We sell therapy equipment from a catalogue to clinics and special schools. They ask for a powered walking simulator: a children's support walker on a motor-driven pedal base, which leads the feet through steps that the child can't yet make.

1. Child up to 60 kg. The harness must carry all of it (590 N), and so must either pedal alone.
2. Each foot travels at least 160 mm fore and aft with its sole level. Foot centres are at most 260 mm apart. Shoes up to 260 x 85 mm.
3. 8 to 25 strides a minute, forwards and backwards. The drive turns with 30 kg on one pedal, and holds still with 60 kg on one pedal when the power is off.
4. The shin is supported while the ankle moves; the calf may push back with 150 N.
5. One adult sets the harness height without tools, over at least 220 mm. Hand grips adjust to the arm and take 200 N each, pressed down.
6. The walker comes off the base without tools and rolls on its own wheels.
7. It passes a 900 mm doorway and is at most 950 mm long. Mass is at most 35 kg in all, with neither half over 20 kg.
8. It runs from an earthed 220 V, 50 Hz wall socket (plug CEE 7/7). Only extra-low voltage reaches the machine, at 180 W at most.
9. No finger reaches the drive. The force on the foot can be limited, a jammed pedal breaks nothing, and the therapist stops it with one stroke of the hand.
10. Indoor use, four hours a day. Wearing parts are changed with hand tools.
11. 150 a year, at no more than 2,000 euros each for parts and labour.

Our shop sews, welds, machines, cuts and folds sheet, prints plastics, works wood and paints. Suppliers cast, mould, extrude, forge, cut gears, harden, plate and make circuit boards.

# The design

**Level soles, and a drive between the feet**

The first choice is how the feet move. A treadmill doesn't lead the foot. One crank per side, with the pedal's other end on a roller, does, but it tips the sole. With a 90 mm crank and the roller 500 mm away, the tilt is asin(90/500), about 10 degrees each way, and a 950 mm machine has no room for a much longer pedal. So I carry each pedal on two equal cranks, one behind the other. The sole stays level and travels 2 x 90 = 180 mm.

Two cranks in line can't push each other through their dead points, so an 06B chain on 18-tooth sprockets ties the two crankshafts. Their centres are 218.8 mm apart: 23 links less 0.3 mm. If the chain had to pass on all of 60 kg on one pedal, 590 N x 0.09 m = 53 N m, it would pull 53/0.0274 = 1.9 kN, against a breaking load near 9 kN. Two acetal idlers bow the runs taut. A rigid two-pin pedal would bind on any error in centres, so each front pin runs in acetal blocks that float 4 mm fore and aft.

The pedals are 110 mm wide and 232 mm apart, which leaves 122 mm between their edges. Two 12 mm cranks and their clearances leave 85 mm for the guard. Everything in the drive has to lie flat and in line: chain, gear and belt side by side, with the motor behind.

All 590 N on a rear pin, 116 mm off centre, loads the nearer shaft bearing with 590 x 146.8/47.6 = 1.8 kN. The gear's tooth force, 53/0.051 = 1.0 kN, can add 0.6 kN there. A 6203 ball bearing, rated about 9.5 kN, lasts (9.5/2.4)³, about 60 million turns. Four hours a day at 25 turns a minute is about 1.5 million a year. The shafts are 42CrMo4, turned, milled and ground. They are weakest in the 12 mm square, where the crank's pinch screw passes a notch: 39 N m on about 180 mm³ is 217 MPa of bending. The 53 N m of torque adds about 150 MPa of shear a quarter turn later. That notch also keeps the crank on if the screw slackens.

**Turning 30 kg, holding 60**

Turning 30 kg on one pedal takes 30 x 9.81 x 0.09 = 26.5 N m. Holding 60 kg takes 53. A planetary gearmotor would need a brake for that; a worm gearmotor holds by itself. I buy a 24 V worm gearmotor of 7 N m at 90 rpm. It draws 6 A, or 144 W, from a separate 180 W supply, so mains stays off the machine.

A larger gearmotor straight on the crankshaft would be simpler, but a jammed pedal would then load its teeth. I want something that slips. A belt at the crank, on an 80 mm pulley, would have to pull 53/0.04 = 1,325 N. On the motor side the torque is a quarter, so a small wedge belt does. Its 71 and 80 mm pulleys drive a countershaft, and a 17-tooth pinion turns a 68-tooth gear. The ratio is 4.51, which gives 7 x 4.51 x 0.92 = 29 N m at the crank.

A die spring tensions the belt: 27 mm of compression at 25 N/mm is 675 N. I estimate slip at 71 N m, above the 53 that must be held. That protects the machine: the pinion's teeth then take 71/0.051 = 1.4 kN, about 310 MPa, which tempered 42CrMo4 stands. The child's foot is protected by the current limit, which is set by a trimmer from 80 to 380 N on the pedal.

The belt runs outside the right bearing plate. A new one goes on after the right pedal, both guard sheets and the pan under the drive come off; shafts and bearings stay in place.

**A frame without jigs**

At 150 a year a welded frame needs jigs, and it can't be altered for one child. I use 40 sawn lengths of one 28 mm ribbed 6063 extrusion, joined by bought die-cast clamps whose claws hook under the ribs. The price is more than 80 clamps to tighten. The cost aim decides this, and it also decides against tools elsewhere: bearing plates are laser-cut, the guard and pedal decks are cut and folded, and the control box is printed in nylon, since a 9,000 euro mould would add 60 euros to each of the first year's machines.

The walker stands on four posts of the base, with its wheels 38 mm off the floor. Four star knobs, turned back three turns, let it go. Its track of 464 mm lets a caster swing right round and still pass the pedal by 3 mm as drawn. Clamps set by hand can use that up, so their tolerance has to be worked out; the front casters may need a catch that holds them straight. Without brakes it could roll off with a child in it, so the rear pair of casters have them. Their levers swing 71 mm out from the stem, and the nearest posts of the base stand 79 mm away.

The sloping stays also serve as rails for the hand grips. A 200 N push, 203 mm out, puts at most 41 N m into a stay, about 60 MPa.

**Hanging the child and guiding the shin**

The harness hangs from a plain 28 x 3 mm post of 6061, which slides in acetal guides. Clamping alone could let a child drop, so a sprung 6 mm plunger enters one of eleven holes, 26 mm apart. At 590 N its shear is 590/28.3 = 21 MPa, and its bending, over the 6 mm from its body to the middle of the post's wall, 590 x 6/21.2 = 167 MPa. A knob only takes up the play. The harness's eye hangs 68 mm ahead of the post. Even if its link didn't swing, that would be 40 N m, or about 60 MPa at the eye bolt's holes. Webbing carries the weight to a bolted yoke, and the back pad's cloth carries none.

A 5 mm aluminium splint inside each shin turns on a pivot at the ankle, 15 degrees back and 50 forward. The calf's 150 N, 141 mm up, is 21 N m. Two stops 40 mm apart take 530 N each.

**Cables, assembly, service**

One lead feeds the control box and one runs to the motor, with slack inside the guard for the motor's slide. Either plug works in either socket, because the sockets are wired alike. Shutting the red switch guard cuts the 24 V. A falling pedal can drive the running worm, so the board switches resistors across the supply.

The floor frame is clamped first. The drive is built as a unit on its spine tube and set in; then come pan, guard, cranks and pedals. The walker, post and harness follow.

**Against the list**

The model that follows lacks the changes asked for below. They hold up its release.

- Harness, 590 N: met for the post and plunger by the figures above, as 6061-T6 yields at about 240 MPa and the hardened pin far higher; the sewn seams, the plastic buckles, the acetal guide that holds the plunger and the walker's clamps are to be tested.
- 60 kg on one pedal: met for the bearings, and for the shafts at rest, since tempered 42CrMo4 yields at 650 MPa or more. Turning reverses their bending, so fatigue at the notch has to be worked out. The pedal with its pins, the cranks' slit heads and the frame's clamps, which take 590 x 0.116 = 68 N m of roll, are to be tested. The pin's 8.5 mm thread relief would see 590 x 57 N mm on 60 mm³, about 560 MPa, if its collar weren't tight on the crank. Tightening and threadlocker matter here, and the torque is still to be calculated.
- Foot travel 180 mm, level, centres 232 mm apart at the toes and 244 at the heels: met. Shoes: met in length and at the ball, with 296 mm ahead of the heel cup and 96 mm inside the foot strap. The heel has 75 mm between the cup's nuts, to be tested with wide shoes.
- Speed: 25 a minute only while the legs balance. At full torque it is 90/4.51 = 20, so missed under load. It needs a faster and more efficient gearmotor, with 26.5/(4.51 x 0.92) = 6.4 N m at 25 x 4.51 = 113 rpm; at the present one's efficiency that would take about 165 W. The force limit must be set anew. The slow end is to be tested, and so is running backwards, for which the box has a toggle.
- Turning 30 kg: to be tested, with the current limit turned up. 29 N m against 26.5 is a thin margin, and it rests on an efficiency of 92%. For the faster gearmotor 6.4 N m is just enough, and at the present one's efficiency it would draw 165/24 = 6.9 A, while board, fuse and plugs stop at 7 A. A more efficient one may not hold by itself; then it needs a brake. The drive doesn't lift 60 kg; the harness must carry the rest. Holding 60 kg without current is to be tested.
- Shin, 150 N: I estimate 105 MPa in splint and stirrup; to be tested.
- Harness height: met, 260 mm, with no child hanging in it, and missed with one. Pulling the plunger would drop a child, so the post needs a damper that makes it sink slowly; size and mass have to be worked out. At the top the shoulder straps turn about 1,245 mm above the pedals' mean height, so taller shoulders are poorly served. That stays open: the buyer has yet to say how tall the children are, and more height takes a longer post.
- Hand grips: they slide about 510 mm along the stay, which is strong enough, 60 MPa against a yield of about 170; slip of the clamps is to be tested.
- Walker off without tools: met, though its wheels must be lifted 255 mm to pass over the posts and the clamps that stay on them. The hold of the rear casters' brakes is to be tested.
- Size: met, 775 mm wide and 854 long with a rear caster's brake lever swung back.
- Mass: my budget was 27.1 kg. The parts add up to about 31 with box and supply, over budget but under 35, and each half is under 20; to be weighed with the damper, the shields and the new gearmotor.
- Supply: met, 24 V and 180 W.
- Fingers: the drive is closed in, to be tested with a test finger. Missed at the cranks: they pass 2 mm from the pedal's edge, and only the straps and the heel cup keep a foot away. This is the weakest point for safety. Each pedal needs a shield that keeps foot and fingers off the cranks. Its room has to be worked out: the heels can move out only (260 - 244)/2 = 8 mm each, and the casters with them. That would bend the pedal pins (57 + 8)/57 = 1.14 times as hard.
- Force limit, jam and stop: to be tested; the controller's program is still to be written.
- Four hours a day: crankshaft bearings met, the rest to be tested. Hand tools for wearing parts: met for belt and casters; to be tested for the chain, whose link must be reached from below between the plates; missed for the ball bearings and bronze bushes by themselves, which need a press. So I supply spare shafts with bearings, sprocket and gear already fitted, and spare bearers with their bushes, at a higher price.
- Cost: not costed; parts and hours must be priced against the 2,000 euros before release. Bought clamps, one extrusion and untooled sheet parts serve it.

design.py (build123d, millimetres) builds the pieces and their assembly, and ends with product, the parts list, where each made piece names the folder of its shop programs. Its other words: bodies: what moves as one, the first standing still; joins: how the copies of a body hold; joints: a tree, each at 0 in the pose drawn; after: joints that move first; holds_by: the pair that keeps a setting, or hand, or load; stops: copies that meet at the end of a range; loops: pins that close a linkage; couples: gears, screws, belts and cables; cables: drawn only; order: each copy with the way it comes from, and how far; show: about six seconds of the product at work; comes_out: pulls right out; beside: lies by the product; carries: the load of its use; yearly: how many are made in a year; spec: the ratings, loads, sizes and flows of such a product; drives: what moves each axis; tools: tool points with their payload. Part 1 of 5:

FILE: design.py
"""Powered walking simulator for children: a crank-driven pedal base, and a tube walker docked on it."""

from collections import defaultdict
from contextlib import contextmanager
from functools import cache
from math import acos, asin, cos, degrees, floor, pi, radians, sin, sqrt, tan

from build123d import *


X, Y, Z = Vector(1, 0, 0), Vector(0, 1, 0), Vector(0, 0, 1)
SIDES = (-1, 1)
ON_BASE = (Align.CENTER, Align.CENTER, Align.MIN)
UNDER = (Align.CENTER, Align.CENTER, Align.MAX)
CLEAR = {3: 3.4, 4: 4.5, 5: 5.5, 6: 6.6, 8: 9}  # clearance holes, ISO 273
PITCH = {3: 0.5, 4: 0.7, 5: 0.8, 6: 1, 8: 1.25}
CSK_HEAD = 2.24  # head over thread, ISO 10642

# ---- The 28 mm modular tube and its fittings
TUBE_D, CORE_D, TUBE_BORE = 28, 23, 20
RIB_TOP, RIB_NECK, RIB_WALL, RIB_TIP_R = 10, 7.6, 1.5, 0.4  # four hollow dovetail ribs, for the fittings' claws
POST_WALL, TUBE_FIT = 3, TUBE_D + 0.3  # the sliding post is a plain round tube
TUBE_R = TUBE_D / 2
SLEEVE_D, SPLIT, HEAD_SEAT = 33, 0.6, 9.5
JAW_L, CLAW_FOOT, BRACE_JAW = 22, 9, 18  # a claw reaches into the groove beside its rib, to this height over the tube's axis
TEE_LENGTH, TEE_SEAT, TEE_SCREW = 48, 26, 19.5
ELBOW_LENGTH, ELBOW_SEAT, ELBOW_R, ELBOW_SCREW = 42, 20, 18, 9
BRACE_D, LONG_BRACE, SHORT_BRACE, BRACE_SCREW = 26, 100, 85, 22
LATERAL_LENGTH, LATERAL_SEAT, LATERAL_JAW, LATERAL_SCREWS = 85, 55, (-34, 26), (30, 46)
FOOT_HEIGHT, PIVOT = 31, 45
TONGUE_R, TONGUE_T, STEM_D, STEM_HEAD_D, STEM_HEAD = 11, 10, 10, 16, (24, 27)
FORK_R, FORK_LENGTH, FORK_SEAT, FORK_SCREW = 13, 54, 24, 18.5
KNOB_D, KNOB_T = 50, 16
PLUG_HEAD, PLUG_LENGTH, PLUG_FIN = 3, 12, 0.3

# ---- Floor frame: centre lines of its tubes
BASE_X, BASE_Y, BASE_Z = (770 - TUBE_D) / 2, (790 - TUBE_D) / 2, 17
INNER_X, FRONT_TIE_Y, BRIDGE_Y, SPINE_Z = 160, -131, 316, 205
FLOOR_PAD_W, FLOOR_PAD_L, FLOOR_PAD_Y = 16, 64, 295

# ---- Walker: centre lines of its tubes
TRACK_X, RAIL_Z, LEG_END_Z = 232, 302, 151  # a caster that swings right round passes the pedals
FRONT_LEG_Y, REAR_LEG_Y, UPRIGHT_Y = -243, 375, 215
MIDDLE_Z, TOP_Z, INNER_UPRIGHT_X = 612, 1015, 38
STAY_TOP_X, STAY_FOOT_Y = 178, -113
STRUT_TOP_X, STRUT_FOOT_Y = 80, 321
HANDLE_Y, HANDLE_Z, HANDLE_GRIP_X = 407, 1070, 125
GRIP_D, GRIP_BORE, GRIP_LENGTH, GRIP_REACH = 38, 27.5, 100, 203
GRIP_SET = {-1: 372, 1: 316}  # each hand grip is slid to the child's own arm: distance from the stay's upper pivot
STAY_TOP = Vector(STAY_TOP_X, UPRIGHT_Y - PIVOT, TOP_Z)
STAY_FOOT = Vector(TRACK_X, STAY_FOOT_Y, RAIL_Z + PIVOT)
STRUT_TOP = Vector(STRUT_TOP_X, UPRIGHT_Y + PIVOT, MIDDLE_Z)
STRUT_FOOT = Vector(TRACK_X, STRUT_FOOT_Y, RAIL_Z + PIVOT)
ARM_FOOT = Vector(TRACK_X, UPRIGHT_Y, HANDLE_Z - (HANDLE_Y - UPRIGHT_Y))  # the arms rise at 45 degrees
ARM_TOP = Vector(TRACK_X, HANDLE_Y, HANDLE_Z)

# ---- Casters
WHEEL_D, WHEEL_W, AXLE_BOLT_D, TRAIL, CASTER_HEIGHT = 75, 24, 8, 20, 113
BRAKE_REACH, BRAKE_L, BRAKE_W, BRAKE_T, BRAKE_GAP = 70, 60, WHEEL_W + 8, 3, 3  # the rear casters' levers clear the bridge's posts as they swing
CASTER_STEM_D, CASTER_STEM_L, CROWN_D, CROWN_T, RACE_T = TUBE_BORE - 0.5, 35, 44, 12, 4
COLLAR_D, COLLAR_BORE, COLLAR_L, COLLAR_SCREW_Z = 33, TUBE_FIT, 34, 23
CASTER_HEADING = {(-1, FRONT_LEG_Y): -25, (1, FRONT_LEG_Y): -25, (-1, REAR_LEG_Y): 0, (1, REAR_LEG_Y): 30}

# ---- Sliding post, its guides and the pads
POST_Y, POST_FOOT_Z, POST_TOP_Z = 160, 500, 1300
INDEX_PITCH, INDEX_HOLES, INDEX_D, INDEX_MOUTH = 26, 11, 6.5, 8
POST_TRAVEL = INDEX_PITCH * (INDEX_HOLES - 1)
UPPER_GUIDE_Z, LOWER_GUIDE_Z, CARRIER_Z, GUIDE_T = 933, 790, 690, 25
GUIDE_FRONT, GUIDE_BACK, GUIDE_X, GUIDE_R, GUIDE_NOTCH_X, GUIDE_NOTCH_Y = 22, 77, 58, 7, 14, 40
EAR_X, EAR_T, EAR_SCREW_X, WASHER_T = 86, 12, 75, 1.6
GUIDE_BORE, CARRIER_BORE, UPRIGHT_BORE = 28.4, 38, TUBE_FIT
GUIDE_THREAD, LOCK_HUB, LOCK_STUD, LOCK_THREAD, LOCK_PITCH, INSERT_L = 22, 44, 28, 12, 1.5, 15
PLUNGER_D, PLUNGER_NOSE, PLUNGER_STROKE, PLUNGER_SHANK, PLUNGER_NECK, PLUNGER_FLATS = 6, 2.5, 9, 22, 40, 14
DOWEL_D, DOWEL_L, DOWEL_PRESS, SLOT_W, SLOT_DEPTH = 5, 8, 0.1, 5.2, 2  # a dowel in the post's slot keeps its holes before the plunger
SLOT_END = LOWER_GUIDE_Z + DOWEL_D - POST_FOOT_Z
STOP_D, STOP_L = 6, 36  # ISO 8752; on either stop an end hole stands before the plunger
STOP_GAP = (GUIDE_T + STOP_D) / 2
INDEX_Z = [LOWER_GUIDE_Z - k * INDEX_PITCH - POST_FOOT_Z for k in range(INDEX_HOLES)]
STOP_Z = (LOWER_GUIDE_Z - STOP_GAP - POST_TRAVEL, UPPER_GUIDE_Z + STOP_GAP)
PLY_T, FOAM_T, CLOTH_T, FOAM_EDGE, RETURN = 9, 25, 1, 10, 15
T_NUT_D, T_NUT_FLANGE, T_NUT_RECESS, T_NUT_SINK = 7.5, 19, 20, 1.5
HEAD_Z, BACK_Z, PELVIS_Z, BACK_Y = 1258, 995, 668, 70
HEAD_SCREW_Z = (HEAD_Z - 22, HEAD_Z + 22)
SPACER_D, SPACER_L = {6: 10, 8: 12}, 24  # sleeves by screw size, so that no screw squeezes the hollow post
SADDLE_W, SADDLE_T, SADDLE_RISE, SADDLE_Z = 40, 24, 8, (1188, 1295)
POST_EYE_Z, BACK_EYE_Z, EYE_R, EYE_WIRE, EYE_RISE = 1139, 1072, 14, 8, 18
EYE_PLATE, EYE_PLATE_HOLES = (60, 48, 4), [(across * 15, up * 21) for across in SIDES for up in SIDES]
YOKE, CLAMP_PLATE, CLAMP_PITCH, CLAMP_RISE = (152, 60, 4), (38, 50, 3), 30, 206  # the shoulder straps are bolted to a yoke under the eye plate
HOOK_WIRE, HOOK_R, GATE_L, HOOK_SLIP, GATE_SLEEVE = 7, 11, 41, 12, (10.5, 16)  # DIN 5299 D
STRAP_X, ADJUSTER_Z, SHOULDER_LEAN = 41, 866, 4
POST_EYE = Vector(0, POST_Y - TUBE_R - EYE_RISE, POST_EYE_Z)
BACK_EYE = Vector(0, BACK_Y + YOKE[2] + EYE_RISE, BACK_EYE_Z)
HOOK_SPAN = (POST_EYE - BACK_EYE).length - 2 * (EYE_R - EYE_WIRE / 2 - HOOK_WIRE / 2)
CLAMP_SCREWS = [CLAMP_RISE + s * CLAMP_PITCH / 2 for s in SIDES]  # up the strap from its adjuster
YOKE_HOLES = [*EYE_PLATE_HOLES, *[(s * (STRAP_X + up * sin(radians(SHOULDER_LEAN))), ADJUSTER_Z + up * cos(radians(SHOULDER_LEAN)) - BACK_EYE_Z) for s in SIDES for up in CLAMP_SCREWS]]
# A pad's board: width at the top and at the bottom, height, corner radius, and its T-nuts
HEAD_PAD = (213, 213, 118, 28, [(0, z - HEAD_Z) for z in HEAD_SCREW_Z])
BACK_PAD = (196, 160, 298, 22, [(x, BACK_EYE_Z - BACK_Z + up) for x, up in YOKE_HOLES])
PELVIS_PAD = (213, 213, 313, 24, [(s * EAR_SCREW_X, z - PELVIS_Z) for s in SIDES for z in (LOWER_GUIDE_Z, CARRIER_Z)])

# ---- Harness: a band is (corners of its centre line, bend radii, thickness, width)
WEB_T, BELT_T, HIP_BELT_T, WIDE_WEB, NARROW_WEB = 2, 3, 4, 38, 25
BUCKLE_L, SMALL_BUCKLE_L, ADJUSTER_L = 42, 30, 34
BAR_W, BAR_T, BAR_WINDOW = 4, 6, 5  # a buckle's bar, and the window behind it
LOOP, LOOP_R, BUCKLE_T = BAR_T + WEB_T, (BAR_W + WEB_T) / 2, BAR_T + 2 * WEB_T  # a strap comes back round the bar so far from itself
BITE, SMALL_BITE, ADJUSTER_BITE = [length / 2 - BAR_W - WEB_T / 2 for length in (BUCKLE_L, SMALL_BUCKLE_L, ADJUSTER_L)]
CHEST_Z, HIP_BELT_Z, LEG_BUCKLE_Z, LEG_LOOP_Z = 1021, 772, 700, 405
SHOULDER_Y, HIP_Y, SEAT_Y, SHOULDER_TOP, SHOULDER_TAIL, LEG_TAIL = 26, 20, 82, 287, 230, 150
CHEST_Y, YOKE_Y = SHOULDER_Y - WEB_T, BACK_Y + YOKE[2] + WEB_T / 2
WING_Y, WING_X, WING_L, WING_ANGLE, WING_TAPER = BACK_Y + CLOTH_T + BELT_T / 2, 100, 56, 40, 40
WING = Vector(cos(radians(WING_ANGLE)), -sin(radians(WING_ANGLE)))
WING_OUT = Vector(-WING.Y, WING.X)
WING_ROOT = Vector(WING_X, WING_Y)
WING_TIP = WING_ROOT + WING * WING_L
LAP = (WEB_T + BELT_T) / 2
CHEST_START = WING_TIP - WING * 35 - WING_OUT * LAP
CHEST_TURN = CHEST_START + WING * ((CHEST_Y - CHEST_START.Y) / WING.Y)
CHEST_END = WING_TIP - WING * 45 + WING_OUT * LAP
CHEST_RETURN = CHEST_END + WING * ((CHEST_Y - LOOP - CHEST_END.Y) / WING.Y)
HIP_LAP, HIP_BELT_X, HIP_BELT_END, HIP_BELT_R = (WEB_T + HIP_BELT_T) / 2, 98, 22, 30
BELT_FRONT, BELT_BACK = HIP_Y - HIP_LAP, SEAT_Y + HIP_LAP
GIRTH_X, GIRTH_FRONT, GIRTH_BACK = HIP_BELT_X + HIP_LAP, BELT_FRONT - HIP_LAP, BELT_BACK + HIP_LAP
HIP_TOP = ADJUSTER_Z - LEG_BUCKLE_Z - ADJUSTER_BITE + WIDE_WEB / 2 * tan(radians(SHOULDER_LEAN))
HIP_SEAM, HIP_BENDS, LEG_TOP = HIP_BELT_Z - LEG_BUCKLE_Z, (118, 142), LEG_BUCKLE_Z - LEG_LOOP_Z - BITE
CHEST_BELT = ([(-WING_TIP.X, WING_TIP.Y), (-WING_X, WING_Y), (WING_X, WING_Y), (WING_TIP.X, WING_TIP.Y)], [10, 10], BELT_T, 85)
CHEST_STRAP = ([(p.X, p.Y) for p in (CHEST_START, CHEST_TURN, Vector(BITE, CHEST_Y), Vector(BITE, CHEST_Y - LOOP), CHEST_RETURN, CHEST_END)], [5, LOOP_R, LOOP_R, 12], WEB_T, WIDE_WEB)
# From the back of the hip belt up over the yoke and the pad's top, and down to its adjuster
SHOULDER_STRAP = (
    [(GIRTH_BACK, -120), (GIRTH_BACK, -50), (YOKE_Y, -20), (YOKE_Y, SHOULDER_TOP), (SHOULDER_Y, SHOULDER_TOP), (SHOULDER_Y, ADJUSTER_BITE), (SHOULDER_Y + LOOP, ADJUSTER_BITE), (SHOULDER_Y + LOOP, SHOULDER_TAIL)],
    [15, 15, 8, 20, LOOP_R, LOOP_R], WEB_T, WIDE_WEB,
)
# A loop through adjuster and leg buckle, sewn on both faces of the hip belt
HIP_STRAP = (
    [
        (HIP_Y, HIP_SEAM - 0.5), (HIP_Y, BITE), (HIP_Y - LOOP, BITE), (HIP_Y - LOOP, HIP_BENDS[0]), (SHOULDER_Y, HIP_BENDS[1]),
        (SHOULDER_Y, HIP_TOP), (SHOULDER_Y + LOOP, HIP_TOP), (SHOULDER_Y + LOOP, HIP_BENDS[1]), (HIP_Y, HIP_BENDS[0]), (HIP_Y, HIP_SEAM + 0.5),
    ],
    [LOOP_R, LOOP_R, 15, 15] * 2, WEB_T, WIDE_WEB,
)
PAD_T, PAD_W, PAD_RISE, LEG_LOOP_R = 5, 46, 105, 30
PAD_LAP = (WEB_T + PAD_T) / 2
LEG_STRAP = ([(HIP_Y - LOOP, LEG_TOP - LEG_TAIL), (HIP_Y - LOOP, LEG_TOP), (HIP_Y, LEG_TOP), (HIP_Y, 0), (SEAT_Y, 0), (SEAT_Y, HIP_BELT_Z - LEG_LOOP_Z + 25)], [LOOP_R, LOOP_R, LEG_LOOP_R, LEG_LOOP_R], WEB_T, WIDE_WEB)
LEG_PAD = ([(HIP_Y + PAD_LAP, PAD_RISE), (HIP_Y + PAD_LAP, PAD_LAP), (SEAT_Y - PAD_LAP, PAD_LAP), (SEAT_Y - PAD_LAP, PAD_RISE)], [LEG_LOOP_R - PAD_LAP] * 2, PAD_T, PAD_W)
# A ring of webbing round each end of the pad and the strap behind it, sewn to the pad alone
KEEPER_R, KEEPER_PLAY = 4.5, 0.5
KEEPER_X, KEEPER_Y = PAD_W / 2 + KEEPER_R, PAD_T + 2 * WEB_T + KEEPER_PLAY
PAD_KEEPER = ([(0.5, 0), (KEEPER_X, 0), (KEEPER_X, -KEEPER_Y), (-KEEPER_X, -KEEPER_Y), (-KEEPER_X, 0), (-0.5, 0)], [KEEPER_R] * 4, WEB_T, NARROW_WEB)
HIP_BELT = ([(-HIP_BELT_END, BELT_FRONT), (-HIP_BELT_X, BELT_FRONT), (-HIP_BELT_X, BELT_BACK), (HIP_BELT_X, BELT_BACK), (HIP_BELT_X, BELT_FRONT), (HIP_BELT_END, BELT_FRONT)], [HIP_BELT_R] * 4, HIP_BELT_T, 75)
# Sewn round the side of the hip belt; its tail lies back round it
BELT_STRAP = (
    [(62, GIRTH_BACK), (GIRTH_X, GIRTH_BACK), (GIRTH_X, GIRTH_FRONT), (BITE, GIRTH_FRONT), (BITE, GIRTH_FRONT - LOOP), (GIRTH_X + LOOP, GIRTH_FRONT - LOOP), (GIRTH_X + LOOP, GIRTH_BACK + LOOP), (5, GIRTH_BACK + LOOP)],
    [*[HIP_BELT_R + HIP_LAP] * 2, LOOP_R, LOOP_R, *[HIP_BELT_R + HIP_LAP + LOOP] * 2], WEB_T, WIDE_WEB,
)
TAIL_OUTLINE = [(-10, 0), (10, 0), (10, -105), (-10, -130)]  # a pull tab on each chest strap

# ---- Drive: u runs back and v up from the front crankshaft
AXLE_Y, AXLE_Z, CRANK_R, CRANK_ANGLE = -242, 137, 90, 164
CHAIN_PITCH, ROLLER_D, TEETH, SPAN_LINKS = 9.525, 6.35, 18, 23  # ISO 606 06B-1
CHAIN_INSIDE, CHAIN_PLATE_T, CHAIN_PLATE_H = 5.72, 2.4, 8.2
CHAIN_SLACK = 0.3  # the shafts stand this much closer than the links
REAR_U = SPAN_LINKS * CHAIN_PITCH - CHAIN_SLACK
PITCH_R, SLANT_LINKS = CHAIN_PITCH / 2 / sin(pi / TEETH), SPAN_LINKS // 2
CHAIN_BOW = sqrt((SLANT_LINKS * CHAIN_PITCH) ** 2 - ((REAR_U - CHAIN_PITCH) / 2) ** 2)
# An idler bows each run outward until it is taut, and is clamped in a slot; its travel takes up 1.2% of wear
IDLER_D, IDLER_W, IDLER_BORE, IDLER_PLAY, IDLER_TRAVEL = 24, 13, 12, 0.3, 12
IDLER_PIN_D, IDLER_COLLAR_D, IDLER_THREAD = 11.9, 18, 10
IDLER_U, IDLER_V = REAR_U / 2, PITCH_R + CHAIN_BOW - (CHAIN_PLATE_H + IDLER_D) / 2
MODULE, PINION_TEETH, GEAR_TEETH, PRESSURE_ANGLE, BACKLASH = 1.5, 17, 68, 20, 0.12  # each wheel's teeth are thinned so much
GEAR_RATIO, ROOT_FILLET = GEAR_TEETH / PINION_TEETH, 0.2 * MODULE
COUNTER_U = REAR_U - MODULE * (PINION_TEETH + GEAR_TEETH) / 2
BELT_LENGTH, LARGE_DATUM, SMALL_DATUM = 612, 80, 71  # XPZ
BELT_CENTRES = (BELT_LENGTH - pi * (LARGE_DATUM + SMALL_DATUM) / 2) / 2
MOTOR_U = COUNTER_U + BELT_CENTRES
SPINE_V, POST_U = SPINE_Z - AXLE_Z, -BASE_Y - AXLE_Y
GUARD_IN_X, GUARD_IN_V, GUARD_T, GUARD_R, GUARD_U = 41, 90, 1.5, 2, (-163, 540)
GUARD_X, GUARD_V = GUARD_IN_X + GUARD_T, (-59, GUARD_IN_V + GUARD_T)
GUARD_SLOT, GUARD_STEP = 20, (-120, -34)
GUARD_LIP = 8.5  # the left side is a sheet of its own, tucked under the top
PAN_T, PAN_R, PAN_U, PAN_SIDE, PAN_FRONT, PAN_NOTCH = 1, 1, (-119, 521), 13, 23, 3
PAN_SCREWS, PAN_NUTS = [(u, -51) for u in (-20, 170, 350)], [(u, -44) for u in (60, 430)]  # into the left cheek, and through the guard's right side
PAN_TABS = [*[(u, 20, v + 8) for u, v in PAN_NUTS], *[(u, GUARD_SLOT + 8, -10) for u in (0, REAR_U)]]  # place, width and top; the last two shut the guard's slots on the belt's side
VENT, VENTS_U = (50, 4), range(400, 510, 12)
END_T, END_R, END_FLANGE, END_SCREW, END_SHOULDER = 2, 2, 17.5, 10, 5
SILL_W, NOSE_SILL_L, TAIL_SILL_L, SILL_NOTCH = 70, 43, 17, 37  # the end plates turn in at the bottom to meet the pan
CLINCH_HOLE = 6.4  # for self-clinching nuts M5
NOSE_TAB_W, NOSE_TAB_L, NOSE_TOP_U, NOSE_SCREW_X, NOSE_SCREW_V, NOSE_SIDE_V = 50, 42, -131, 22, 26, 34
TAIL_NOTCH, TAIL_SIDE_V, GLAND_D = 35, (-35, 55), 12.2
STANDOFFS, STANDOFF_D = {-1: [(-21, -23), (36, -41), (REAR_U - 21, -23), (230, 77)], 1: [(-21, -23), (REAR_U + 21, -23), (230, 77)]}, 7.1
CHEEK_X, CHEEK_T, CHEEK_R = {-1: -33, 1: 19}, 4, 6  # their inner faces; the right one stands in, so that the belt runs outside it
CHEEK_OUT = {s: x + s * CHEEK_T for s, x in CHEEK_X.items()}
STANDOFF_L = {s: GUARD_IN_X - s * x for s, x in CHEEK_X.items()}
CHEEK_FOOT, CHEEK_END = -56, 429
CHEEK_OUTLINE = [(CHEEK_END, 48), (466, 48), (466, 87), (-103, 87), (-148, 27), (-148, 9), (-38, CHEEK_FOOT)]
CHEEK_HEEL = {-1: [(366, CHEEK_FOOT), (366, -4), (CHEEK_END, -4)], 1: [(CHEEK_END, CHEEK_FOOT)]}  # the left one is cut away for the motor
CHEEK_WINDOWS = {
    -1: [((-40, 58), (80, 30)), ((69, 23), (50, 86)), ((310, 5), (76, 70)), ((350, 63), (110, 24))],
    1: [((-40, 58), (80, 30)), ((80, 15), (72, 102)), ((350, 66), (110, 22))],
}
HANGER_U, HANGER_T, HANGER_H, SADDLE_BORE, PIN_HOLE = (192, 272, 449), 20, 30, TUBE_FIT, 6.2
HANGER_TOP = GUARD_IN_V - SPINE_V
NOSE_BLOCK_T, NOSE_BLOCK_V, NOSE_PIN_V, NOSE_RELIEF_D, NOSE_RELIEF = 25, 10, 18, 34, 10
NOSE_EAR_X, NOSE_EAR_T = 29, 12  # the block reaches round the right cheek's tip for the nose plate's screw
TIE_U, TIE_V, TIE_T, TIE_H, TIE_SCREW_V, TIE_THREAD = 422, 25, 15, 40, (27, 39), 14
BEARING_BORE, BEARING_D, BEARING_W = 17, 40, 12  # 6203-2RS
COUNTER_BORE, COUNTER_D, COUNTER_W = 15, 32, 9  # 6002-2RS
SEAT_PLAY, END_FLOAT = 0.02, 0.2  # H7: the outer rings slide, and each stands this far off its shoulder
HUB_T, HUB_ANGLES = 8, {(-1, 0): 30, (-1, COUNTER_U): 30, (-1, REAR_U): 30, (1, 0): 30, (1, COUNTER_U): 30, (1, REAR_U): 0}  # the last is turned to clear the pulley
CRANK_HUB = (68, 46, 5.5, 34, 58, 5, BEARING_D, BEARING_W)  # flange, pilot and its length, throat, screw circle, screw, and its bearing's diameter and width
COUNTER_HUB = (58, 37, 3, 27, 50, 4, COUNTER_D, COUNTER_W)
HUBS = [("Bearing hub", 0, CRANK_HUB), ("Bearing hub", REAR_U, CRANK_HUB), ("Countershaft hub", COUNTER_U, COUNTER_HUB)]
SHAFT_D, LEAD_IN, CENTRE_DEPTH = 20, 0.5, 2.5
SHOULDER_X = {s: x - s * (HUB_T + END_FLOAT) for s, x in CHEEK_X.items()}
KEY, KEY_L, KEY_X, KEY_DEPTH, KEYWAY_TOP = 6, 28, -5.5, 3.5, 12.8  # DIN 6885
SQUARE, SQUARE_PLAY, SQUARE_TURN = 12, 0.04, 45  # the crank's slit head is drawn shut on it
CRANK_X, CRANK_T, CRANK_HEAD_R, CRANK_EYE_R = 47, 12, 14, 11
CRANK_TAIL, CRANK_CORNER, CRANK_SLIT, PINCH_AT = 18, 3, 1.6, 10
NOTCH_W, NOTCH_FLOOR = CLEAR[6], PINCH_AT - CLEAR[6] / 2  # the pinch screw passes a notch in the square's corner, so the crank cannot come off
WHEEL_BORE_PLAY, KEYWAY_PLAY, WHEEL_HUB_D, CHAIN_X, GEAR_X = 0.02, 0.05, 36, -17.5, -4
PINION_W, GEAR_W, GEAR_HUB_L, GEAR_RECESS_D, GEAR_HOLES, GEAR_HOLE_D, GEAR_HOLE_PCD = 12, 10, 8, 90, 6, 16, 64
SPROCKET_D, SPROCKET_T, SPROCKET_HUB_L, SEAT_R = 58.5, 5.3, 7.8, 3.25
PULLEY_W, GROOVE_ANGLE, DATUM_W, ABOVE_DATUM, BELOW_DATUM, BELT_H = 14, 34, 8.5, 2, 9, 8  # ISO 4183, section SPZ
# Both pulleys overhang the right cheek; a screw in the shaft's end draws each against its shoulder
PULLEY_BORE, PULLEY_BOSS, PULLEY_BOSS_L, PULLEY_RECESS, SHIM_T = 14, 25, 4.5, (22, 4.5), 1.2
PULLEY_KEY, PULLEY_KEY_L, PULLEY_KEY_DEPTH, PULLEY_KEYWAY_TOP = 5, 12, 3, 9.3  # DIN 6885
PULLEY_SEAT_L, END_THREAD, END_MOUTH, END_WASHER_T = 13.5, 10, 6, 1.5
PULLEY_X = SHOULDER_X[1] + COUNTER_W + SHIM_T
BELT_X, PULLEY_KEY_X = PULLEY_X + PULLEY_BOSS_L + PULLEY_W / 2, PULLEY_X + PULLEY_SEAT_L - PULLEY_KEY_L / 2
COUNTER_ENDS = (SHOULDER_X[-1] - COUNTER_W - END_FLOAT, PULLEY_X + PULLEY_SEAT_L)
JOURNAL_END = SHOULDER_X[1] + COUNTER_W - END_FLOAT
MOTOR_PCD, MOTOR_LEG_ANGLE, MOTOR_LEG_L, MOTOR_NOSE, MOTOR_SHAFT_D = 90, 60, 12, (26, 4), 17
WORM_V, WORM_PLANE, CAN_D, CAN_END = -26, -25.5, 57, 155
MOTOR_SOCKET_U, MOTOR_SOCKET_V, MOTOR_PLUG = 142, 7, (8, 14, 14)
# The motor's slide floats on three bushes in the right cheek's slots: forward to take the belt, and back as it stretches
SLIDE_T, SLIDE_TRAVEL, SLIDE_WINDOW, LEG_SLOT, SLIDE_PLAY = 4, (-15, 10), 30, 12, 0.3
SLIDE_OUTLINE = [(-66, -32), (10, -48), (40, -48), (40, -8), (60, -8), (60, 27), (35, 48), (10, 48), (-66, 32)]
SLIDE_BUSHES, SLIDE_BUSH_D, SLIDE_BUSH_BORE, SLIDE_FLANGE = [(-54, -20), (-54, 20), (50, 15)], 12, 8.2, (20, 2)
SLIDE_X, SLIDE_BUSH_L = CHEEK_X[1] - SLIDE_T, CHEEK_T + SLIDE_PLAY
EYE_BOLT_L, EYE_BOLT_HEAD = 130, (18, 9)  # DIN 444, on the rear bush's screw
SOCKET_WINDOW = (34, 24)  # a socket spanner reaches that screw's nut through the left cheek
SPRING_D, SPRING_BORE, SPRING_FREE, SPRING_L, SPRING_RATE, SPRING_SEAT_T = 20, 10, 76, 49, 25, 2  # ISO 10243
SPRING_X, SPRING_V = SLIDE_X - EYE_BOLT_HEAD[1] / 2, SLIDE_BUSHES[-1][1]

# ---- Pedals: measured from the front pin, in the middle of the pedal
# Its pins end under its middle, so that all of it passes 25 or more from the floor frame
PEDAL_X, PEDAL_W, PEDAL_L, PEDAL_FRONT, DECK_V = 116, 110, 310, -47, 30
DECK_T, DECK_R, DECK_SIDE, DECK_LIP, LIP_SCREW_V, DECK_NOTCH = 2, 2, 16, 20, 18, 6
BEARER_X, BEARER_T, BEARER_V, BEARER_END, LUG_R = 30, 10, 10, 240, 13
BEARER_TOP = DECK_V - DECK_T
BEARER_TIES, BEARER_SPACER_D = [(u, (BEARER_V + BEARER_TOP) / 2) for u in (35, 150)], 15  # two screws through spacers tie both bearers to the outer bar
BUSH_D, BUSH_L, BUSH_FLANGE_D, BUSH_FLANGE_T, BUSH_BORE, BUSH_PRESS = 16, 12, 20, 2, 12, 0.04  # s7 in H7
BLOCK, BLOCK_R, BLOCK_FLANGE, BLOCK_MOUTH = 16, 4, (34, 22), 13.6  # the front pin runs in two acetal blocks
WINDOW, WINDOW_R, FRONT_LUG, FRONT_LUG_R = (24, 16.2), 3, (40, 30), 6  # they float 4 each way in the bearers, so the chain alone times the cranks
PIN_D, PIN_THREAD, PIN_PITCH, PIN_RELIEF_D, PIN_RELIEF_L, PIN_RELIEF_R = 11.95, 10, 1, 8.5, 2, 0.5
PIN_COLLAR_D, PIN_FLATS, PIN_FLAT_Z, PIN_ROOT_R, END_PLAY = 18, 15, (5, 15), 1, 0.4
CLIP_GROOVE_D, CLIP_T, CLIP_GROOVE_W, PIN_NOSE = 9, 1.1, 1.15, 3  # DIN 6799
BUSH_FACE_X = BEARER_T / 2 + BUSH_FLANGE_T
PIN_COLLAR_L = PEDAL_X - BEARER_X - BUSH_FACE_X - END_PLAY - CRANK_X - CRANK_T
PIN_GROOVE_Z = PIN_COLLAR_L + BEARER_X + 2 * (BUSH_FACE_X + END_PLAY)
PIN_L = PIN_GROOVE_Z + CLIP_GROOVE_W + PIN_NOSE
IDLER_COLLAR_L = CHAIN_X - IDLER_W / 2 - IDLER_PLAY - CHEEK_X[-1]
IDLER_GROOVE_Z = IDLER_COLLAR_L + IDLER_W + 2 * IDLER_PLAY
IDLER_PIN_L = IDLER_GROOVE_Z + CLIP_GROOVE_W + PIN_NOSE
ANKLE_U, FOOT_STRAP_U, ANKLE_H, CUFF_SCREW_H = 195, 110, 34, (155, 175)
SPLINT_W, SPLINT_TOP_W, SPLINT_T, SPLINT_X, SPLINT_H, SPLINT_FOOT_R, SPLINT_CORNER, SPLINT_BLEND = 38, 24, 5, 44, 190, 29, 4, 15
STIRRUP_T, STIRRUP_R, STIRRUP_SCREW_Y, THRUST_T, WAVE_GAP = 5, 6.5, 22, 1, 1
STIRRUP_LEGS = {-1: (68, 28), 1: (30, 15)}  # inner and outer: width at the bend, and radius about the ankle
STIRRUP_SHIFT = STIRRUP_T + THRUST_T  # it stands so far outward, and the splint hinges on its inner leg
# Two steel sleeves stand between the stirrup and the pivot's disc, and stop the splint at the ends of its two slots
SHIN_RANGE, SHIN_STOP_R, SHIN_STOP_D, SHIN_SLOT_W = (-15, 50), 20, 8, 8.4  # back and forward
SHIN_STOPS = [(s * SHIN_STOP_R, 0) for s in SIDES]
PIVOT_DISC_D, PIVOT_DISC_T = 52, 4
PIVOT_D, SPIGOT_D, SPIGOT_PLAY, SPIGOT_L, ANKLE_BUSH = 13.9, 10, 0.03, 4.5, (14, 16, 22)  # the bush's bore, outside and flange
PIVOT_L = THRUST_T + SPLINT_T + WAVE_GAP
SHELL_T, SHELL_BACK, SLEEVE_NUT_D, SLEEVE_NUT_HOLE = 3, 13, 6.5, 6.8
SHELL_X = SPLINT_X - SHELL_T / 2
SHELL_FLAT, TONGUE_DROP, TONGUE_ANGLE, TONGUE_CORNER = 2, 35, 60, 0.4  # the corner as a share of the drop
HEEL_CUP = (27, 18, 16, 10, [(-1, 0), (1, 0)], 15)  # reach ahead of its screws, height below and above them, corner, holes, tongue
CALF_CUFF = (26, 32, 14, 14, [(s, h - CUFF_SCREW_H[1]) for s in SIDES for h in CUFF_SCREW_H], TONGUE_DROP)
CUFF_STRAP_X, CUFF_REACH, ARCH_H = SPLINT_X - SHELL_T - WEB_T / 2, 65, 64
CUFF_STRAP = ([(CUFF_STRAP_X, 10), (CUFF_STRAP_X, -CUFF_REACH), (SMALL_BITE, -CUFF_REACH), (SMALL_BITE, -CUFF_REACH - LOOP), (CUFF_STRAP_X + 6, -CUFF_REACH - LOOP), (CUFF_STRAP_X + 6, -40)], [25, LOOP_R, LOOP_R, 28], WEB_T, NARROW_WEB)
FOOT_STRAP = ([(18, WEB_T / 2), (49, WEB_T / 2), (49, 36), (26, ARCH_H), (SMALL_BITE, ARCH_H), (SMALL_BITE, ARCH_H + LOOP), (30, ARCH_H + LOOP), (52, 45)], [5, 20, 15, LOOP_R, LOOP_R, 23], WEB_T, NARROW_WEB)

# ---- Control box: x along it from the knob to the sockets, y toward its lid
BOX_L, BOX_W, BOX_H, WALL, BOX_R = 145, 48, 60, 2.5, 3
BOX_AT, BOX_TURN = (-592, 257, 0), -49
POWER_X, REVERSE_X, TOGGLE_HOLE, TOGGLE_THROW, TOGGLE_PIVOT = -18, 30, 12.2, 15, 5
# Body, one lug, and the lugs' spacing; the reversing toggle switches only a signal
TOGGLE_SIZES, PLATE_T = {POWER_X: ((29, 18, 16), (0.8, 4.8, 7), (10, 10)), REVERSE_X: ((14, 13, 11), (0.8, 2, 4), (4.8, 4.8))}, 0.8
FLIP_HINGE = (-21, 7)
SOCKET_Z, SOCKET_D, SOCKET_HOLE, SOCKET_OUT, SOCKET_IN, CONTACT = (17, 43), 16, 16.2, 9, 12, 2.7  # GX16, four contacts
PLUG_L, POT_HOLE, POT_DEPTH = 40, 7.2, 9
LID_SCREWS = [(sx * 66, BOX_H / 2 + sz * 23.5) for sx in SIDES for sz in SIDES]
LID_BOSS_D, LID_BOSS_L, PILOT_D, LID_HOLE, LID_LIP = 8, 9, 2.3, 3.2, 1.5
CLIP_W, CLIP_H, CLIP_GAP, CLIP_WALL = 36, 30, 5, 5
BOARD_L, BOARD_W, BOARD_T, BOARD_X, BOARD_LIFT, BOARD_HOLE, BOARD_PILOT = 96, 46, 1.6, -2, 5, 2.5, 1.7
BOARD_SCREWS = [(sx * 43.5, sy * 18.5) for sx in SIDES for sy in SIDES]
HEADERS, HEADER_Y, VH_PITCH, XH_PITCH = {"pot": -33, "direction": -21.5, "switch": -10.5, "socket": 20}, 16.5, 3.96, 2.5  # JST VH and XH
HEADER_KIND = {"pot": "Signal", "direction": "Signal", "switch": "Power", "socket": "Socket"}  # supply and motor share one plug, so no two power plugs are alike
HEADER_PINS = {"Signal": (XH_PITCH, 3, 0.95), "Power": (VH_PITCH, 2, 1.7), "Socket": (VH_PITCH, 4, 1.7)}  # pitch, poles and hole
HEADER_SIZE, HEADER_H, VH_H, XH_H = {"Signal": (10, 5.8), "Power": (8, 8.5), "Socket": (16, 8.5)}, 3.2, 16.5, 10
SINK_SCREW_X, SINK_SCREW_Z, SINK_X, SINK_Z, SINK_L, SINK_W, SINK_T = (-35, -22), 27, 2, 32, 86, 24, 4
TRIMMER, TRIMMER_WELL, WELL_L = (-41, 0), (4, 7), 32  # a screwdriver sets the force limit through a well in the lid
TICKS, TICK_SWEEP, TICK_R, TICK = 6, 240, 7, (4, 0.8, 0.5)
BRICK, BRICK_AT, BRICK_TURN = (170, 72, 38), (175, 520, 0), 66
BRICK_SEAM, BRICK_GROOVES = 0.6, (-16, 0, 16)
INLET, MAINS_PLUG_AT = (17, 23, 15), (290, 750, 10)  # IEC 60320 C13 in C14
MAINS_PLUG_D, MAINS_PLUG_H, MAINS_RELIEF_L, MAINS_PIN_PITCH = 36, 36, 32, 19  # CEE 7/7
FERRITE_D, FERRITE_L, FERRITE_AT = 14, 28, (-15, 412, 7)

TUBES = {
    "End tube": 2 * (BASE_X - ELBOW_SEAT),
    "Side tube": 2 * (BASE_Y - ELBOW_SEAT),
    "Inner rail": 2 * (BASE_Y - TEE_SEAT),
    "Tie": BASE_X - INNER_X - 2 * TEE_SEAT,
    "Docking post": RAIL_Z - BASE_Z - 2 * TEE_SEAT,
    "Bridge post": SPINE_Z - BASE_Z - TEE_SEAT - ELBOW_SEAT,
    "Bridge": 2 * (INNER_X - ELBOW_SEAT),
    "Spine": BASE_Y + BRIDGE_Y - TEE_SEAT - ELBOW_SEAT,
    "Side rail": REAR_LEG_Y - FRONT_LEG_Y - 2 * ELBOW_SEAT,
    "Leg": RAIL_Z - LEG_END_Z - ELBOW_SEAT,
    "Upright": TOP_Z - RAIL_Z - TEE_SEAT - ELBOW_SEAT,
    "Middle bar": 2 * (TRACK_X - TEE_SEAT),
    "Top bar": 2 * (TRACK_X - ELBOW_SEAT),
    "Inner upright": TOP_Z - MIDDLE_Z - 2 * TEE_SEAT,
    "Stay": floor((STAY_TOP - STAY_FOOT).length) - 2 * FORK_SEAT,
    "Strut": floor((STRUT_TOP - STRUT_FOOT).length) - 2 * FORK_SEAT,
    "Handle arm": floor((ARM_TOP - ARM_FOOT).length) - LATERAL_SEAT - ELBOW_SEAT,
    "Grip tube": GRIP_REACH - TEE_SEAT,
    "Post": POST_TOP_Z - POST_FOOT_Z,
}
TUBES["Front post"] = TUBES["Bridge post"]

# Cross holes in the tubes: (place along it, diameter, the walls on its -x and +x side that are drilled)
TUBE_HOLES = {
    "Front post": [(AXLE_Z + NOSE_PIN_V - BASE_Z - TEE_SEAT, PIN_HOLE, SIDES)],
    "Spine": [(u - POST_U - ELBOW_SEAT, PIN_HOLE, SIDES) for u in HANGER_U],
    "Leg": [(COLLAR_SCREW_Z, CLEAR[6], (1,))],
    "Inner upright": [(z - MIDDLE_Z - TEE_SEAT, PIN_HOLE, SIDES) for z in (CARRIER_Z, LOWER_GUIDE_Z, UPPER_GUIDE_Z)],
    "Post": [
        *[(z, INDEX_D, (1,)) for z in INDEX_Z],
        *[(z - POST_FOOT_Z, STOP_D, SIDES) for z in STOP_Z],
        *[(z - POST_FOOT_Z, d, (wall,)) for z in HEAD_SCREW_Z for d, wall in ((CLEAR[6], -1), (SPACER_D[6] + 0.2, 1))],
        *[(POST_EYE_Z - POST_FOOT_Z, d, (wall,)) for d, wall in ((8.2, -1), (SPACER_D[8] + 0.2, 1))],
    ],
}


def polar(r, angle):
    return r * cos(radians(angle)), r * sin(radians(angle))


def bolt_circle(pcd, first):
    return [polar(pcd / 2, first + 120 * k) for k in range(3)]


# ---------------------------------------------------------------- Tubes


@cache
def tube_outline():
    """The outside of the modular tube, with a rib on each axis."""
    neck, top = [(sqrt(r**2 - (width / 2) ** 2), width / 2) for r, width in ((CORE_D / 2, RIB_NECK), (TUBE_R, RIB_TOP))]
    with BuildSketch(mode=Mode.PRIVATE) as rib:
        with BuildLine():
            Polyline(top, neck, (0, 0), (neck[0], -neck[1]), (top[0], -top[1]))
            ThreePointArc((top[0], -top[1]), (TUBE_R, 0), top)
        make_face()
    with BuildSketch() as outline:
        Circle(CORE_D / 2)
        with PolarLocations(0, 4):
            add(rib.sketch)
    return outline.sketch


@cache
def tube_section(plain=False):
    with BuildSketch(mode=Mode.PRIVATE) as hollows:
        with PolarLocations(0, 2, angular_range=180):
            Rectangle(TUBE_D, RIB_NECK - 2 * RIB_WALL)
        Circle(TUBE_R - RIB_WALL, mode=Mode.INTERSECT)
        Circle(TUBE_BORE / 2)
    with BuildSketch() as section:
        if plain:
            Circle(TUBE_R)
            Circle(TUBE_R - POST_WALL, mode=Mode.SUBTRACT)
        else:
            add(tube_outline())
            fillet([v for v in section.vertices() if Vector(v).length > CORE_D / 2 + 1], RIB_TIP_R)
            add(hollows.sketch, mode=Mode.SUBTRACT)
    return section.sketch


def cut_tube(name):
    """A sawn length of the tube along z, with its cross holes."""
    with BuildPart() as tube:
        extrude(tube_section(plain=name == "Post"), amount=TUBES[name], dir=Z)
        for z, d, walls in TUBE_HOLES.get(name, []):
            with Locations(*[Plane((0, 0, z), z_dir=X * wall) for wall in walls]):
                Cylinder(d / 2, TUBE_D, align=ON_BASE, mode=Mode.SUBTRACT)
    return tube.part


def make_end_tube():
    return cut_tube("End tube")


def make_side_tube():
    return cut_tube("Side tube")


def make_inner_rail():
    return cut_tube("Inner rail")


def make_tie():
    return cut_tube("Tie")


def make_docking_post():
    return cut_tube("Docking post")


def make_bridge_post():
    return cut_tube("Bridge post")


def make_bridge():
    return cut_tube("Bridge")


def make_spine():
    return cut_tube("Spine")


def make_side_rail():
    return cut_tube("Side rail")


def make_leg():
    return cut_tube("Leg")


def make_upright():
    return cut_tube("Upright")


def make_middle_bar():
    return cut_tube("Middle bar")


def make_top_bar():
    return cut_tube("Top bar")


def make_inner_upright():
    return cut_tube("Inner upright")


def make_stay():
    return cut_tube("Stay")


def make_strut():
    return cut_tube("Strut")


def make_handle_arm():
    return cut_tube("Handle arm")


def make_grip_tube():
    return cut_tube("Grip tube")


def make_post():
    with BuildPart() as post:
        add(cut_tube("Post"))
        with Locations(*[Plane((TUBE_R, 0, z), z_dir=X) for z in INDEX_Z]):
            Cone(INDEX_D / 2 - 0.5, INDEX_MOUTH / 2, (INDEX_MOUTH - INDEX_D) / 2 + 0.5, align=UNDER, mode=Mode.SUBTRACT)
        with BuildSketch(Plane.YZ.offset(-TUBE_R)):
            SlotCenterToCenter(2 * SLOT_END, SLOT_W, rotation=90)
        extrude(amount=SLOT_DEPTH, mode=Mode.SUBTRACT)
    return post.part


def make_front_post():
    return cut_tube("Front post")


def make_floor_pad():
    with BuildPart() as pad:
        with BuildSketch():
            with Locations((0, -BASE_Z)):
                Rectangle(FLOOR_PAD_W, BASE_Z, align=(Align.CENTER, Align.MIN))
            Circle(TUBE_R, mode=Mode.SUBTRACT)
        extrude(amount=FLOOR_PAD_L / 2, both=True)
    return pad.part


def make_foam_grip():
    with BuildPart() as grip:
        with BuildSketch():
            Circle(GRIP_D / 2)
            Circle(GRIP_BORE / 2, mode=Mode.SUBTRACT)
        extrude(amount=GRIP_LENGTH)
    return grip.part


def end_plug(bore_r):
    with BuildPart() as plug:
        Cylinder(TUBE_R, PLUG_HEAD, align=ON_BASE)
        fillet(plug.edges().sort_by(Axis.Z)[-1], 2)
        Cylinder(bore_r - 1, PLUG_LENGTH, align=UNDER)
        with Locations(*[(0, 0, -PLUG_LENGTH * k / 4) for k in (1, 2, 3)]):
            Cylinder(bore_r + PLUG_FIN, 1.5)
        Cylinder(bore_r - 3, PLUG_LENGTH, align=UNDER, mode=Mode.SUBTRACT)
    return plug.part


def make_tube_plug():
    return end_plug(TUBE_BORE / 2)


def make_post_plug():
    return end_plug(TUBE_R - POST_WALL)


# ---------------------------------------------------------------- Fittings: die-cast halves, split in the XZ plane

FITTING_SCREWS = {
    "Tee": [(0, TEE_SCREW)],
    "Elbow": [(ELBOW_SCREW, ELBOW_SCREW)],
    "Long brace": [(BRACE_SCREW, LONG_BRACE - BRACE_SCREW), (LONG_BRACE - BRACE_SCREW, BRACE_SCREW)],
    "Short brace": [(BRACE_SCREW, SHORT_BRACE - BRACE_SCREW), (SHORT_BRACE - BRACE_SCREW, BRACE_SCREW)],
    "Lateral": [polar(along, 45) for along in LATERAL_SCREWS],
    "Swivel foot": [(0, TEE_SCREW)],
    "Swivel fork": [(0, 0), (0, FORK_SCREW)],
}


@cache
def jaw_room():
    """What a fitting may fill round a tube that lies along x: each half hooks a claw under the rib at +z."""
    with BuildPart() as room:
        with BuildSketch(Plane.YZ):
            with Locations((0, CLAW_FOOT)):
                Rectangle(2 * SLEEVE_D, 2 * LONG_BRACE, align=(Align.CENTER, Align.MIN))
            add(tube_outline(), mode=Mode.SUBTRACT)
        extrude(amount=2 * LONG_BRACE, both=True)
    return room.part


@cache
def tee():
    with BuildPart() as part:
        Cylinder(SLEEVE_D / 2, TEE_LENGTH, align=ON_BASE)
        chamfer(part.edges().sort_by(Axis.Z)[-1], 1)
        add(jaw_room(), mode=Mode.INTERSECT)
        with Locations((0, 0, TEE_LENGTH)):
            Hole(TUBE_R, TEE_LENGTH - TEE_SEAT)
    return part.part


@cache
def elbow():
    with BuildPart() as part:
        with BuildLine(Plane.XZ):
            FilletPolyline((ELBOW_LENGTH, 0), (0, 0), (0, ELBOW_LENGTH), radius=ELBOW_R)
        with BuildSketch(Plane.YZ.offset(ELBOW_LENGTH)):
            Circle(SLEEVE_D / 2)
        sweep()
        with Locations(Plane.YZ.offset(ELBOW_LENGTH), Plane.XY.offset(ELBOW_LENGTH)):
            Hole(TUBE_R, ELBOW_LENGTH - ELBOW_SEAT)
    return part.part


@cache
def brace(leg):
    with BuildPart() as part:
        with Locations(Plane((leg / 2, 0, leg / 2), x_dir=Y, z_dir=X - Z)):
            Cylinder(BRACE_D / 2, leg * sqrt(2))
            Cylinder(BRACE_D / 2 - 3, (leg - 2 * BRACE_SCREW) * sqrt(2) - 14, mode=Mode.SUBTRACT)
        with Locations(Plane.YZ.offset(leg - BRACE_JAW), Plane.XY.offset(leg - BRACE_JAW)):
            Cylinder(SLEEVE_D / 2, JAW_L)
        add(jaw_room(), mode=Mode.INTERSECT)
        add(jaw_room(), rotation=(0, 90, 0), mode=Mode.INTERSECT)
    return part.part

@cache
def lateral():
    """A tee whose branch leaves at 45 degrees, on a long jaw."""
    branch = Plane((0, 0, 0), x_dir=Y, z_dir=X + Z)
    with BuildPart() as part:
        with Locations(branch):
            Cylinder(SLEEVE_D / 2, LATERAL_LENGTH, align=ON_BASE)
        with Locations(Plane.YZ.offset(LATERAL_JAW[0])):
            Cylinder(SLEEVE_D / 2 + 0.5, LATERAL_JAW[1] - LATERAL_JAW[0], align=ON_BASE)
        add(jaw_room(), mode=Mode.INTERSECT)
        with Locations(branch.offset(LATERAL_LENGTH)):
            Hole(TUBE_R, LATERAL_LENGTH - LATERAL_SEAT)
    return part.part


@cache
def swivel_foot():
    with BuildPart() as part:
        Box(JAW_L, TUBE_D, FOOT_HEIGHT, align=ON_BASE)
        fillet(part.edges().filter_by(Axis.Z), 5)
        Cylinder(SLEEVE_D / 2, JAW_L, rotation=(0, 90, 0))
        add(jaw_room(), mode=Mode.INTERSECT)
        with Locations((0, 0, STEM_HEAD[0])):
            Cylinder(STEM_HEAD_D / 2, STEM_HEAD[1] - STEM_HEAD[0], align=ON_BASE, mode=Mode.SUBTRACT)
            Cylinder(STEM_D / 2, FOOT_HEIGHT, align=ON_BASE, mode=Mode.SUBTRACT)
    return part.part


@cache
def swivel_fork():
    with BuildPart() as part:
        with BuildSketch(Plane.YZ):
            with BuildLine():
                RadiusArc((0, -FORK_R), (FORK_R, 0), -FORK_R)
                Polyline((FORK_R, 0), (SLEEVE_D / 2, FORK_SCREW), (SLEEVE_D / 2, FORK_LENGTH), (TUBE_R, FORK_LENGTH), (TUBE_R, FORK_SEAT), (0, FORK_SEAT), (0, -FORK_R))
            make_face()
        revolve(axis=Axis.Z)
        with Locations((0, 0, TONGUE_R + 1)):
            Box(2 * SLEEVE_D, TONGUE_T, SLEEVE_D, align=UNDER, mode=Mode.SUBTRACT)
    return part.part


def half(whole, kind, tapped):
    """The tapped half lies at +y; the cap at -y takes the screws' heads. The split stays open, so they squeeze."""
    with BuildPart() as part:
        add(whole)
        split(bisect_by=Plane((0, SPLIT / 2 if tapped else -SPLIT / 2, 0), z_dir=Y if tapped else -Y), keep=Keep.TOP)
        with Locations(*[Plane((x, -HEAD_SEAT, z), z_dir=-Y) for x, z in FITTING_SCREWS[kind]]):
            Cylinder((6 if tapped else CLEAR[6]) / 2, SLEEVE_D, align=UNDER, mode=Mode.SUBTRACT)
            if not tapped:
                Cylinder(5.3, SLEEVE_D, align=ON_BASE, mode=Mode.SUBTRACT)
    return part.part


def make_tee_body():
    return half(tee(), "Tee", tapped=True)


def make_tee_cap():
    return half(tee(), "Tee", tapped=False)


def make_elbow_body():
    return half(elbow(), "Elbow", tapped=True)


def make_elbow_cap():
    return half(elbow(), "Elbow", tapped=False)


def make_long_brace_body():
    return half(brace(LONG_BRACE), "Long brace", tapped=True)


def make_long_brace_cap():
    return half(brace(LONG_BRACE), "Long brace", tapped=False)


def make_short_brace_body():
    return half(brace(SHORT_BRACE), "Short brace", tapped=True)


def make_short_brace_cap():
    return half(brace(SHORT_BRACE), "Short brace", tapped=False)


def make_lateral_body():
    return half(lateral(), "Lateral", tapped=True)


def make_lateral_cap():
    return half(lateral(), "Lateral", tapped=False)


def make_swivel_foot_body():
    return half(swivel_foot(), "Swivel foot", tapped=True)


def make_swivel_foot_cap():
    return half(swivel_foot(), "Swivel foot", tapped=False)


def make_swivel_fork_body():
    return half(swivel_fork(), "Swivel fork", tapped=True)


def make_swivel_fork_cap():
    return half(swivel_fork(), "Swivel fork", tapped=False)


def make_swivel_tongue():
    with BuildPart() as tongue:
        with Locations((0, 0, STEM_HEAD[0] - PIVOT)):
            Cylinder(STEM_HEAD_D / 2, STEM_HEAD[1] - STEM_HEAD[0], align=ON_BASE)
            Cylinder(STEM_D / 2, PIVOT - STEM_HEAD[0] - TONGUE_R - 2, align=ON_BASE)
        with BuildSketch(Plane.XZ):
            Circle(TONGUE_R)
            Rectangle(STEM_D, PIVOT - FOOT_HEIGHT, align=(Align.CENTER, Align.MAX))
            Circle(CLEAR[6] / 2, mode=Mode.SUBTRACT)
        extrude(amount=TONGUE_T / 2, both=True)
    return tongue.part


def star_knob(neck_d, neck, stud_d, stud):
    with BuildPart() as knob:
        with BuildSketch(Plane.XY.offset(neck)) as star:
            Circle(KNOB_D / 2)
            with PolarLocations(KNOB_D / 2 + 3, 7):
                Circle(7.5, mode=Mode.SUBTRACT)
            fillet(star.vertices(), 2.5)
        extrude(amount=KNOB_T)
        Cylinder(neck_d / 2, neck, align=ON_BASE)
        with Locations((0, 0, neck)):
            Cone(8, 13, 8, align=UNDER)
        Cylinder(stud_d / 2, stud, align=UNDER)
    return knob.part


def make_docking_knob():
    return star_knob(10, 20, 6, 20)


def make_clamp_knob():
    return star_knob(14, LOCK_HUB, 8, LOCK_STUD)


def make_thread_insert():
    with BuildPart() as insert:
        Cylinder(LOCK_THREAD / 2, INSERT_L, align=UNDER)
        Hole(4)
    return insert.part


def make_index_body():
    """Its shoulder is z = 0. The spring lies in the chamber, behind the pin's collar."""
    with BuildPart() as body:
        Cylinder(LOCK_THREAD / 2, PLUNGER_SHANK, align=UNDER)
        Cylinder(PLUNGER_FLATS / 2 - 0.1, PLUNGER_NECK, align=ON_BASE)
        with BuildSketch(Plane.XY.offset(PLUNGER_NECK)):
            RegularPolygon(PLUNGER_FLATS / 2, 6, major_radius=False)
        extrude(amount=-8)
        Hole(PLUNGER_D / 2 + 0.03)
        Cylinder(PLUNGER_D / 2 + 1.1, PLUNGER_STROKE + 3, align=ON_BASE, mode=Mode.SUBTRACT)
    return body.part


def make_index_knob():
    """The plunger's pin, sprung home through the post's wall; its nose is tapered, to find the hole."""
    tip = TUBE_R - POST_WALL - PLUNGER_NOSE - 0.5 - GUIDE_NOTCH_Y
    with BuildPart() as knob:
        with Locations((0, 0, tip)):
            Cylinder(PLUNGER_D / 2, PLUNGER_NECK + 1 - tip, align=ON_BASE)
        chamfer(knob.edges().sort_by(Axis.Z)[0], 1, PLUNGER_NOSE, reference=knob.faces().sort_by(Axis.Z)[0])
        Cylinder(PLUNGER_D / 2 + 1, 3, align=ON_BASE)
        with Locations((0, 0, PLUNGER_NECK)):
            add(turned([(0, 0), (8, 0), (8, 10), (15, 15), (15, 20), (12, 23), (0, 23)]))
    return knob.part


# ---------------------------------------------------------------- Casters: z = 0 is the end of the leg


def make_caster_collar():
    with BuildPart() as collar:
        Cylinder(COLLAR_D / 2, COLLAR_L, align=ON_BASE)
        Hole(COLLAR_BORE / 2)
        chamfer(collar.edges().filter_by(GeomType.CIRCLE).group_by(Axis.Z)[-1], LEAD_IN)
        with Locations(Plane.YZ.shift_origin((0, 0, COLLAR_SCREW_Z))):
            Cylinder(CLEAR[6] / 2, COLLAR_D, align=ON_BASE, mode=Mode.SUBTRACT)
    return collar.part


def make_caster_stem():
    with BuildPart() as stem:
        Cylinder(CASTER_STEM_D / 2, CASTER_STEM_L, align=ON_BASE)
        chamfer(stem.edges().sort_by(Axis.Z)[-1], 1)
        Cylinder(CROWN_D / 2 - 3, RACE_T, align=UNDER)
        Cylinder(6, RACE_T + CROWN_T, align=UNDER)
        with Locations((0, 0, -RACE_T - CROWN_T)):
            Cylinder(10, 3, align=UNDER)
        with Locations(Plane.YZ.shift_origin((0, 0, COLLAR_SCREW_Z))):
            Hole(3)
    return stem.part


def make_caster_fork():
    axle = (-TRAIL, WHEEL_D / 2 - CASTER_HEIGHT)
    with BuildPart() as fork:
        with Locations((0, 0, -RACE_T - 0.1)):
            Cylinder(CROWN_D / 2, CROWN_T - 0.2, align=UNDER)
        fillet(fork.edges().sort_by(Axis.Z)[-1], 4)
        Hole(6.05)
        with BuildSketch(*[Plane.YZ.offset(x) for x in (-WHEEL_W / 2 - 5, WHEEL_W / 2 + 3)]) as cheeks:
            Polygon((-13, -12), (axle[0] - 13, axle[1] + 25), (axle[0] - 9, axle[1] - 9), (axle[0] + 8, axle[1] - 9), (13, -35), (13, -12), align=None)
            fillet(cheeks.vertices().sort_by(Axis.Y)[:4], 7)
        extrude(amount=2)
        with Locations(Plane.YZ.shift_origin((0, *axle))):
            Cylinder(AXLE_BOLT_D / 2, WHEEL_W + 10)
        for s in SIDES:
            with BuildSketch(Plane((s * (WHEEL_W / 2 + 5), *axle), z_dir=X * s)):
                RegularPolygon(6.5, 6)
            extrude(amount=4)
    return fork.part


def make_braked_caster_fork():
    """The brake's lever is drawn raised off the tyre, in one with the fork."""
    with BuildPart() as fork:
        add(make_caster_fork())
        with BuildSketch(Plane.XY.offset(WHEEL_D - CASTER_HEIGHT + BRAKE_GAP)):
            with Locations((0, -BRAKE_REACH)):
                RectangleRounded(BRAKE_W, BRAKE_L, 6, align=(Align.CENTER, Align.MIN))
        extrude(amount=BRAKE_T)
    return fork.part


def make_caster_wheel():
    with BuildPart() as wheel:
        Cylinder(WHEEL_D / 2, WHEEL_W)
        fillet(wheel.edges().filter_by(GeomType.CIRCLE), 7)
        with Locations((0, 0, -WHEEL_W / 2), (0, 0, WHEEL_W / 2)):
            Cylinder(WHEEL_D / 2 - 12, 8, mode=Mode.SUBTRACT)
        Cylinder(11, WHEEL_W + 5.8)
        Hole(AXLE_BOLT_D / 2 + 0.05)
    return wheel.part
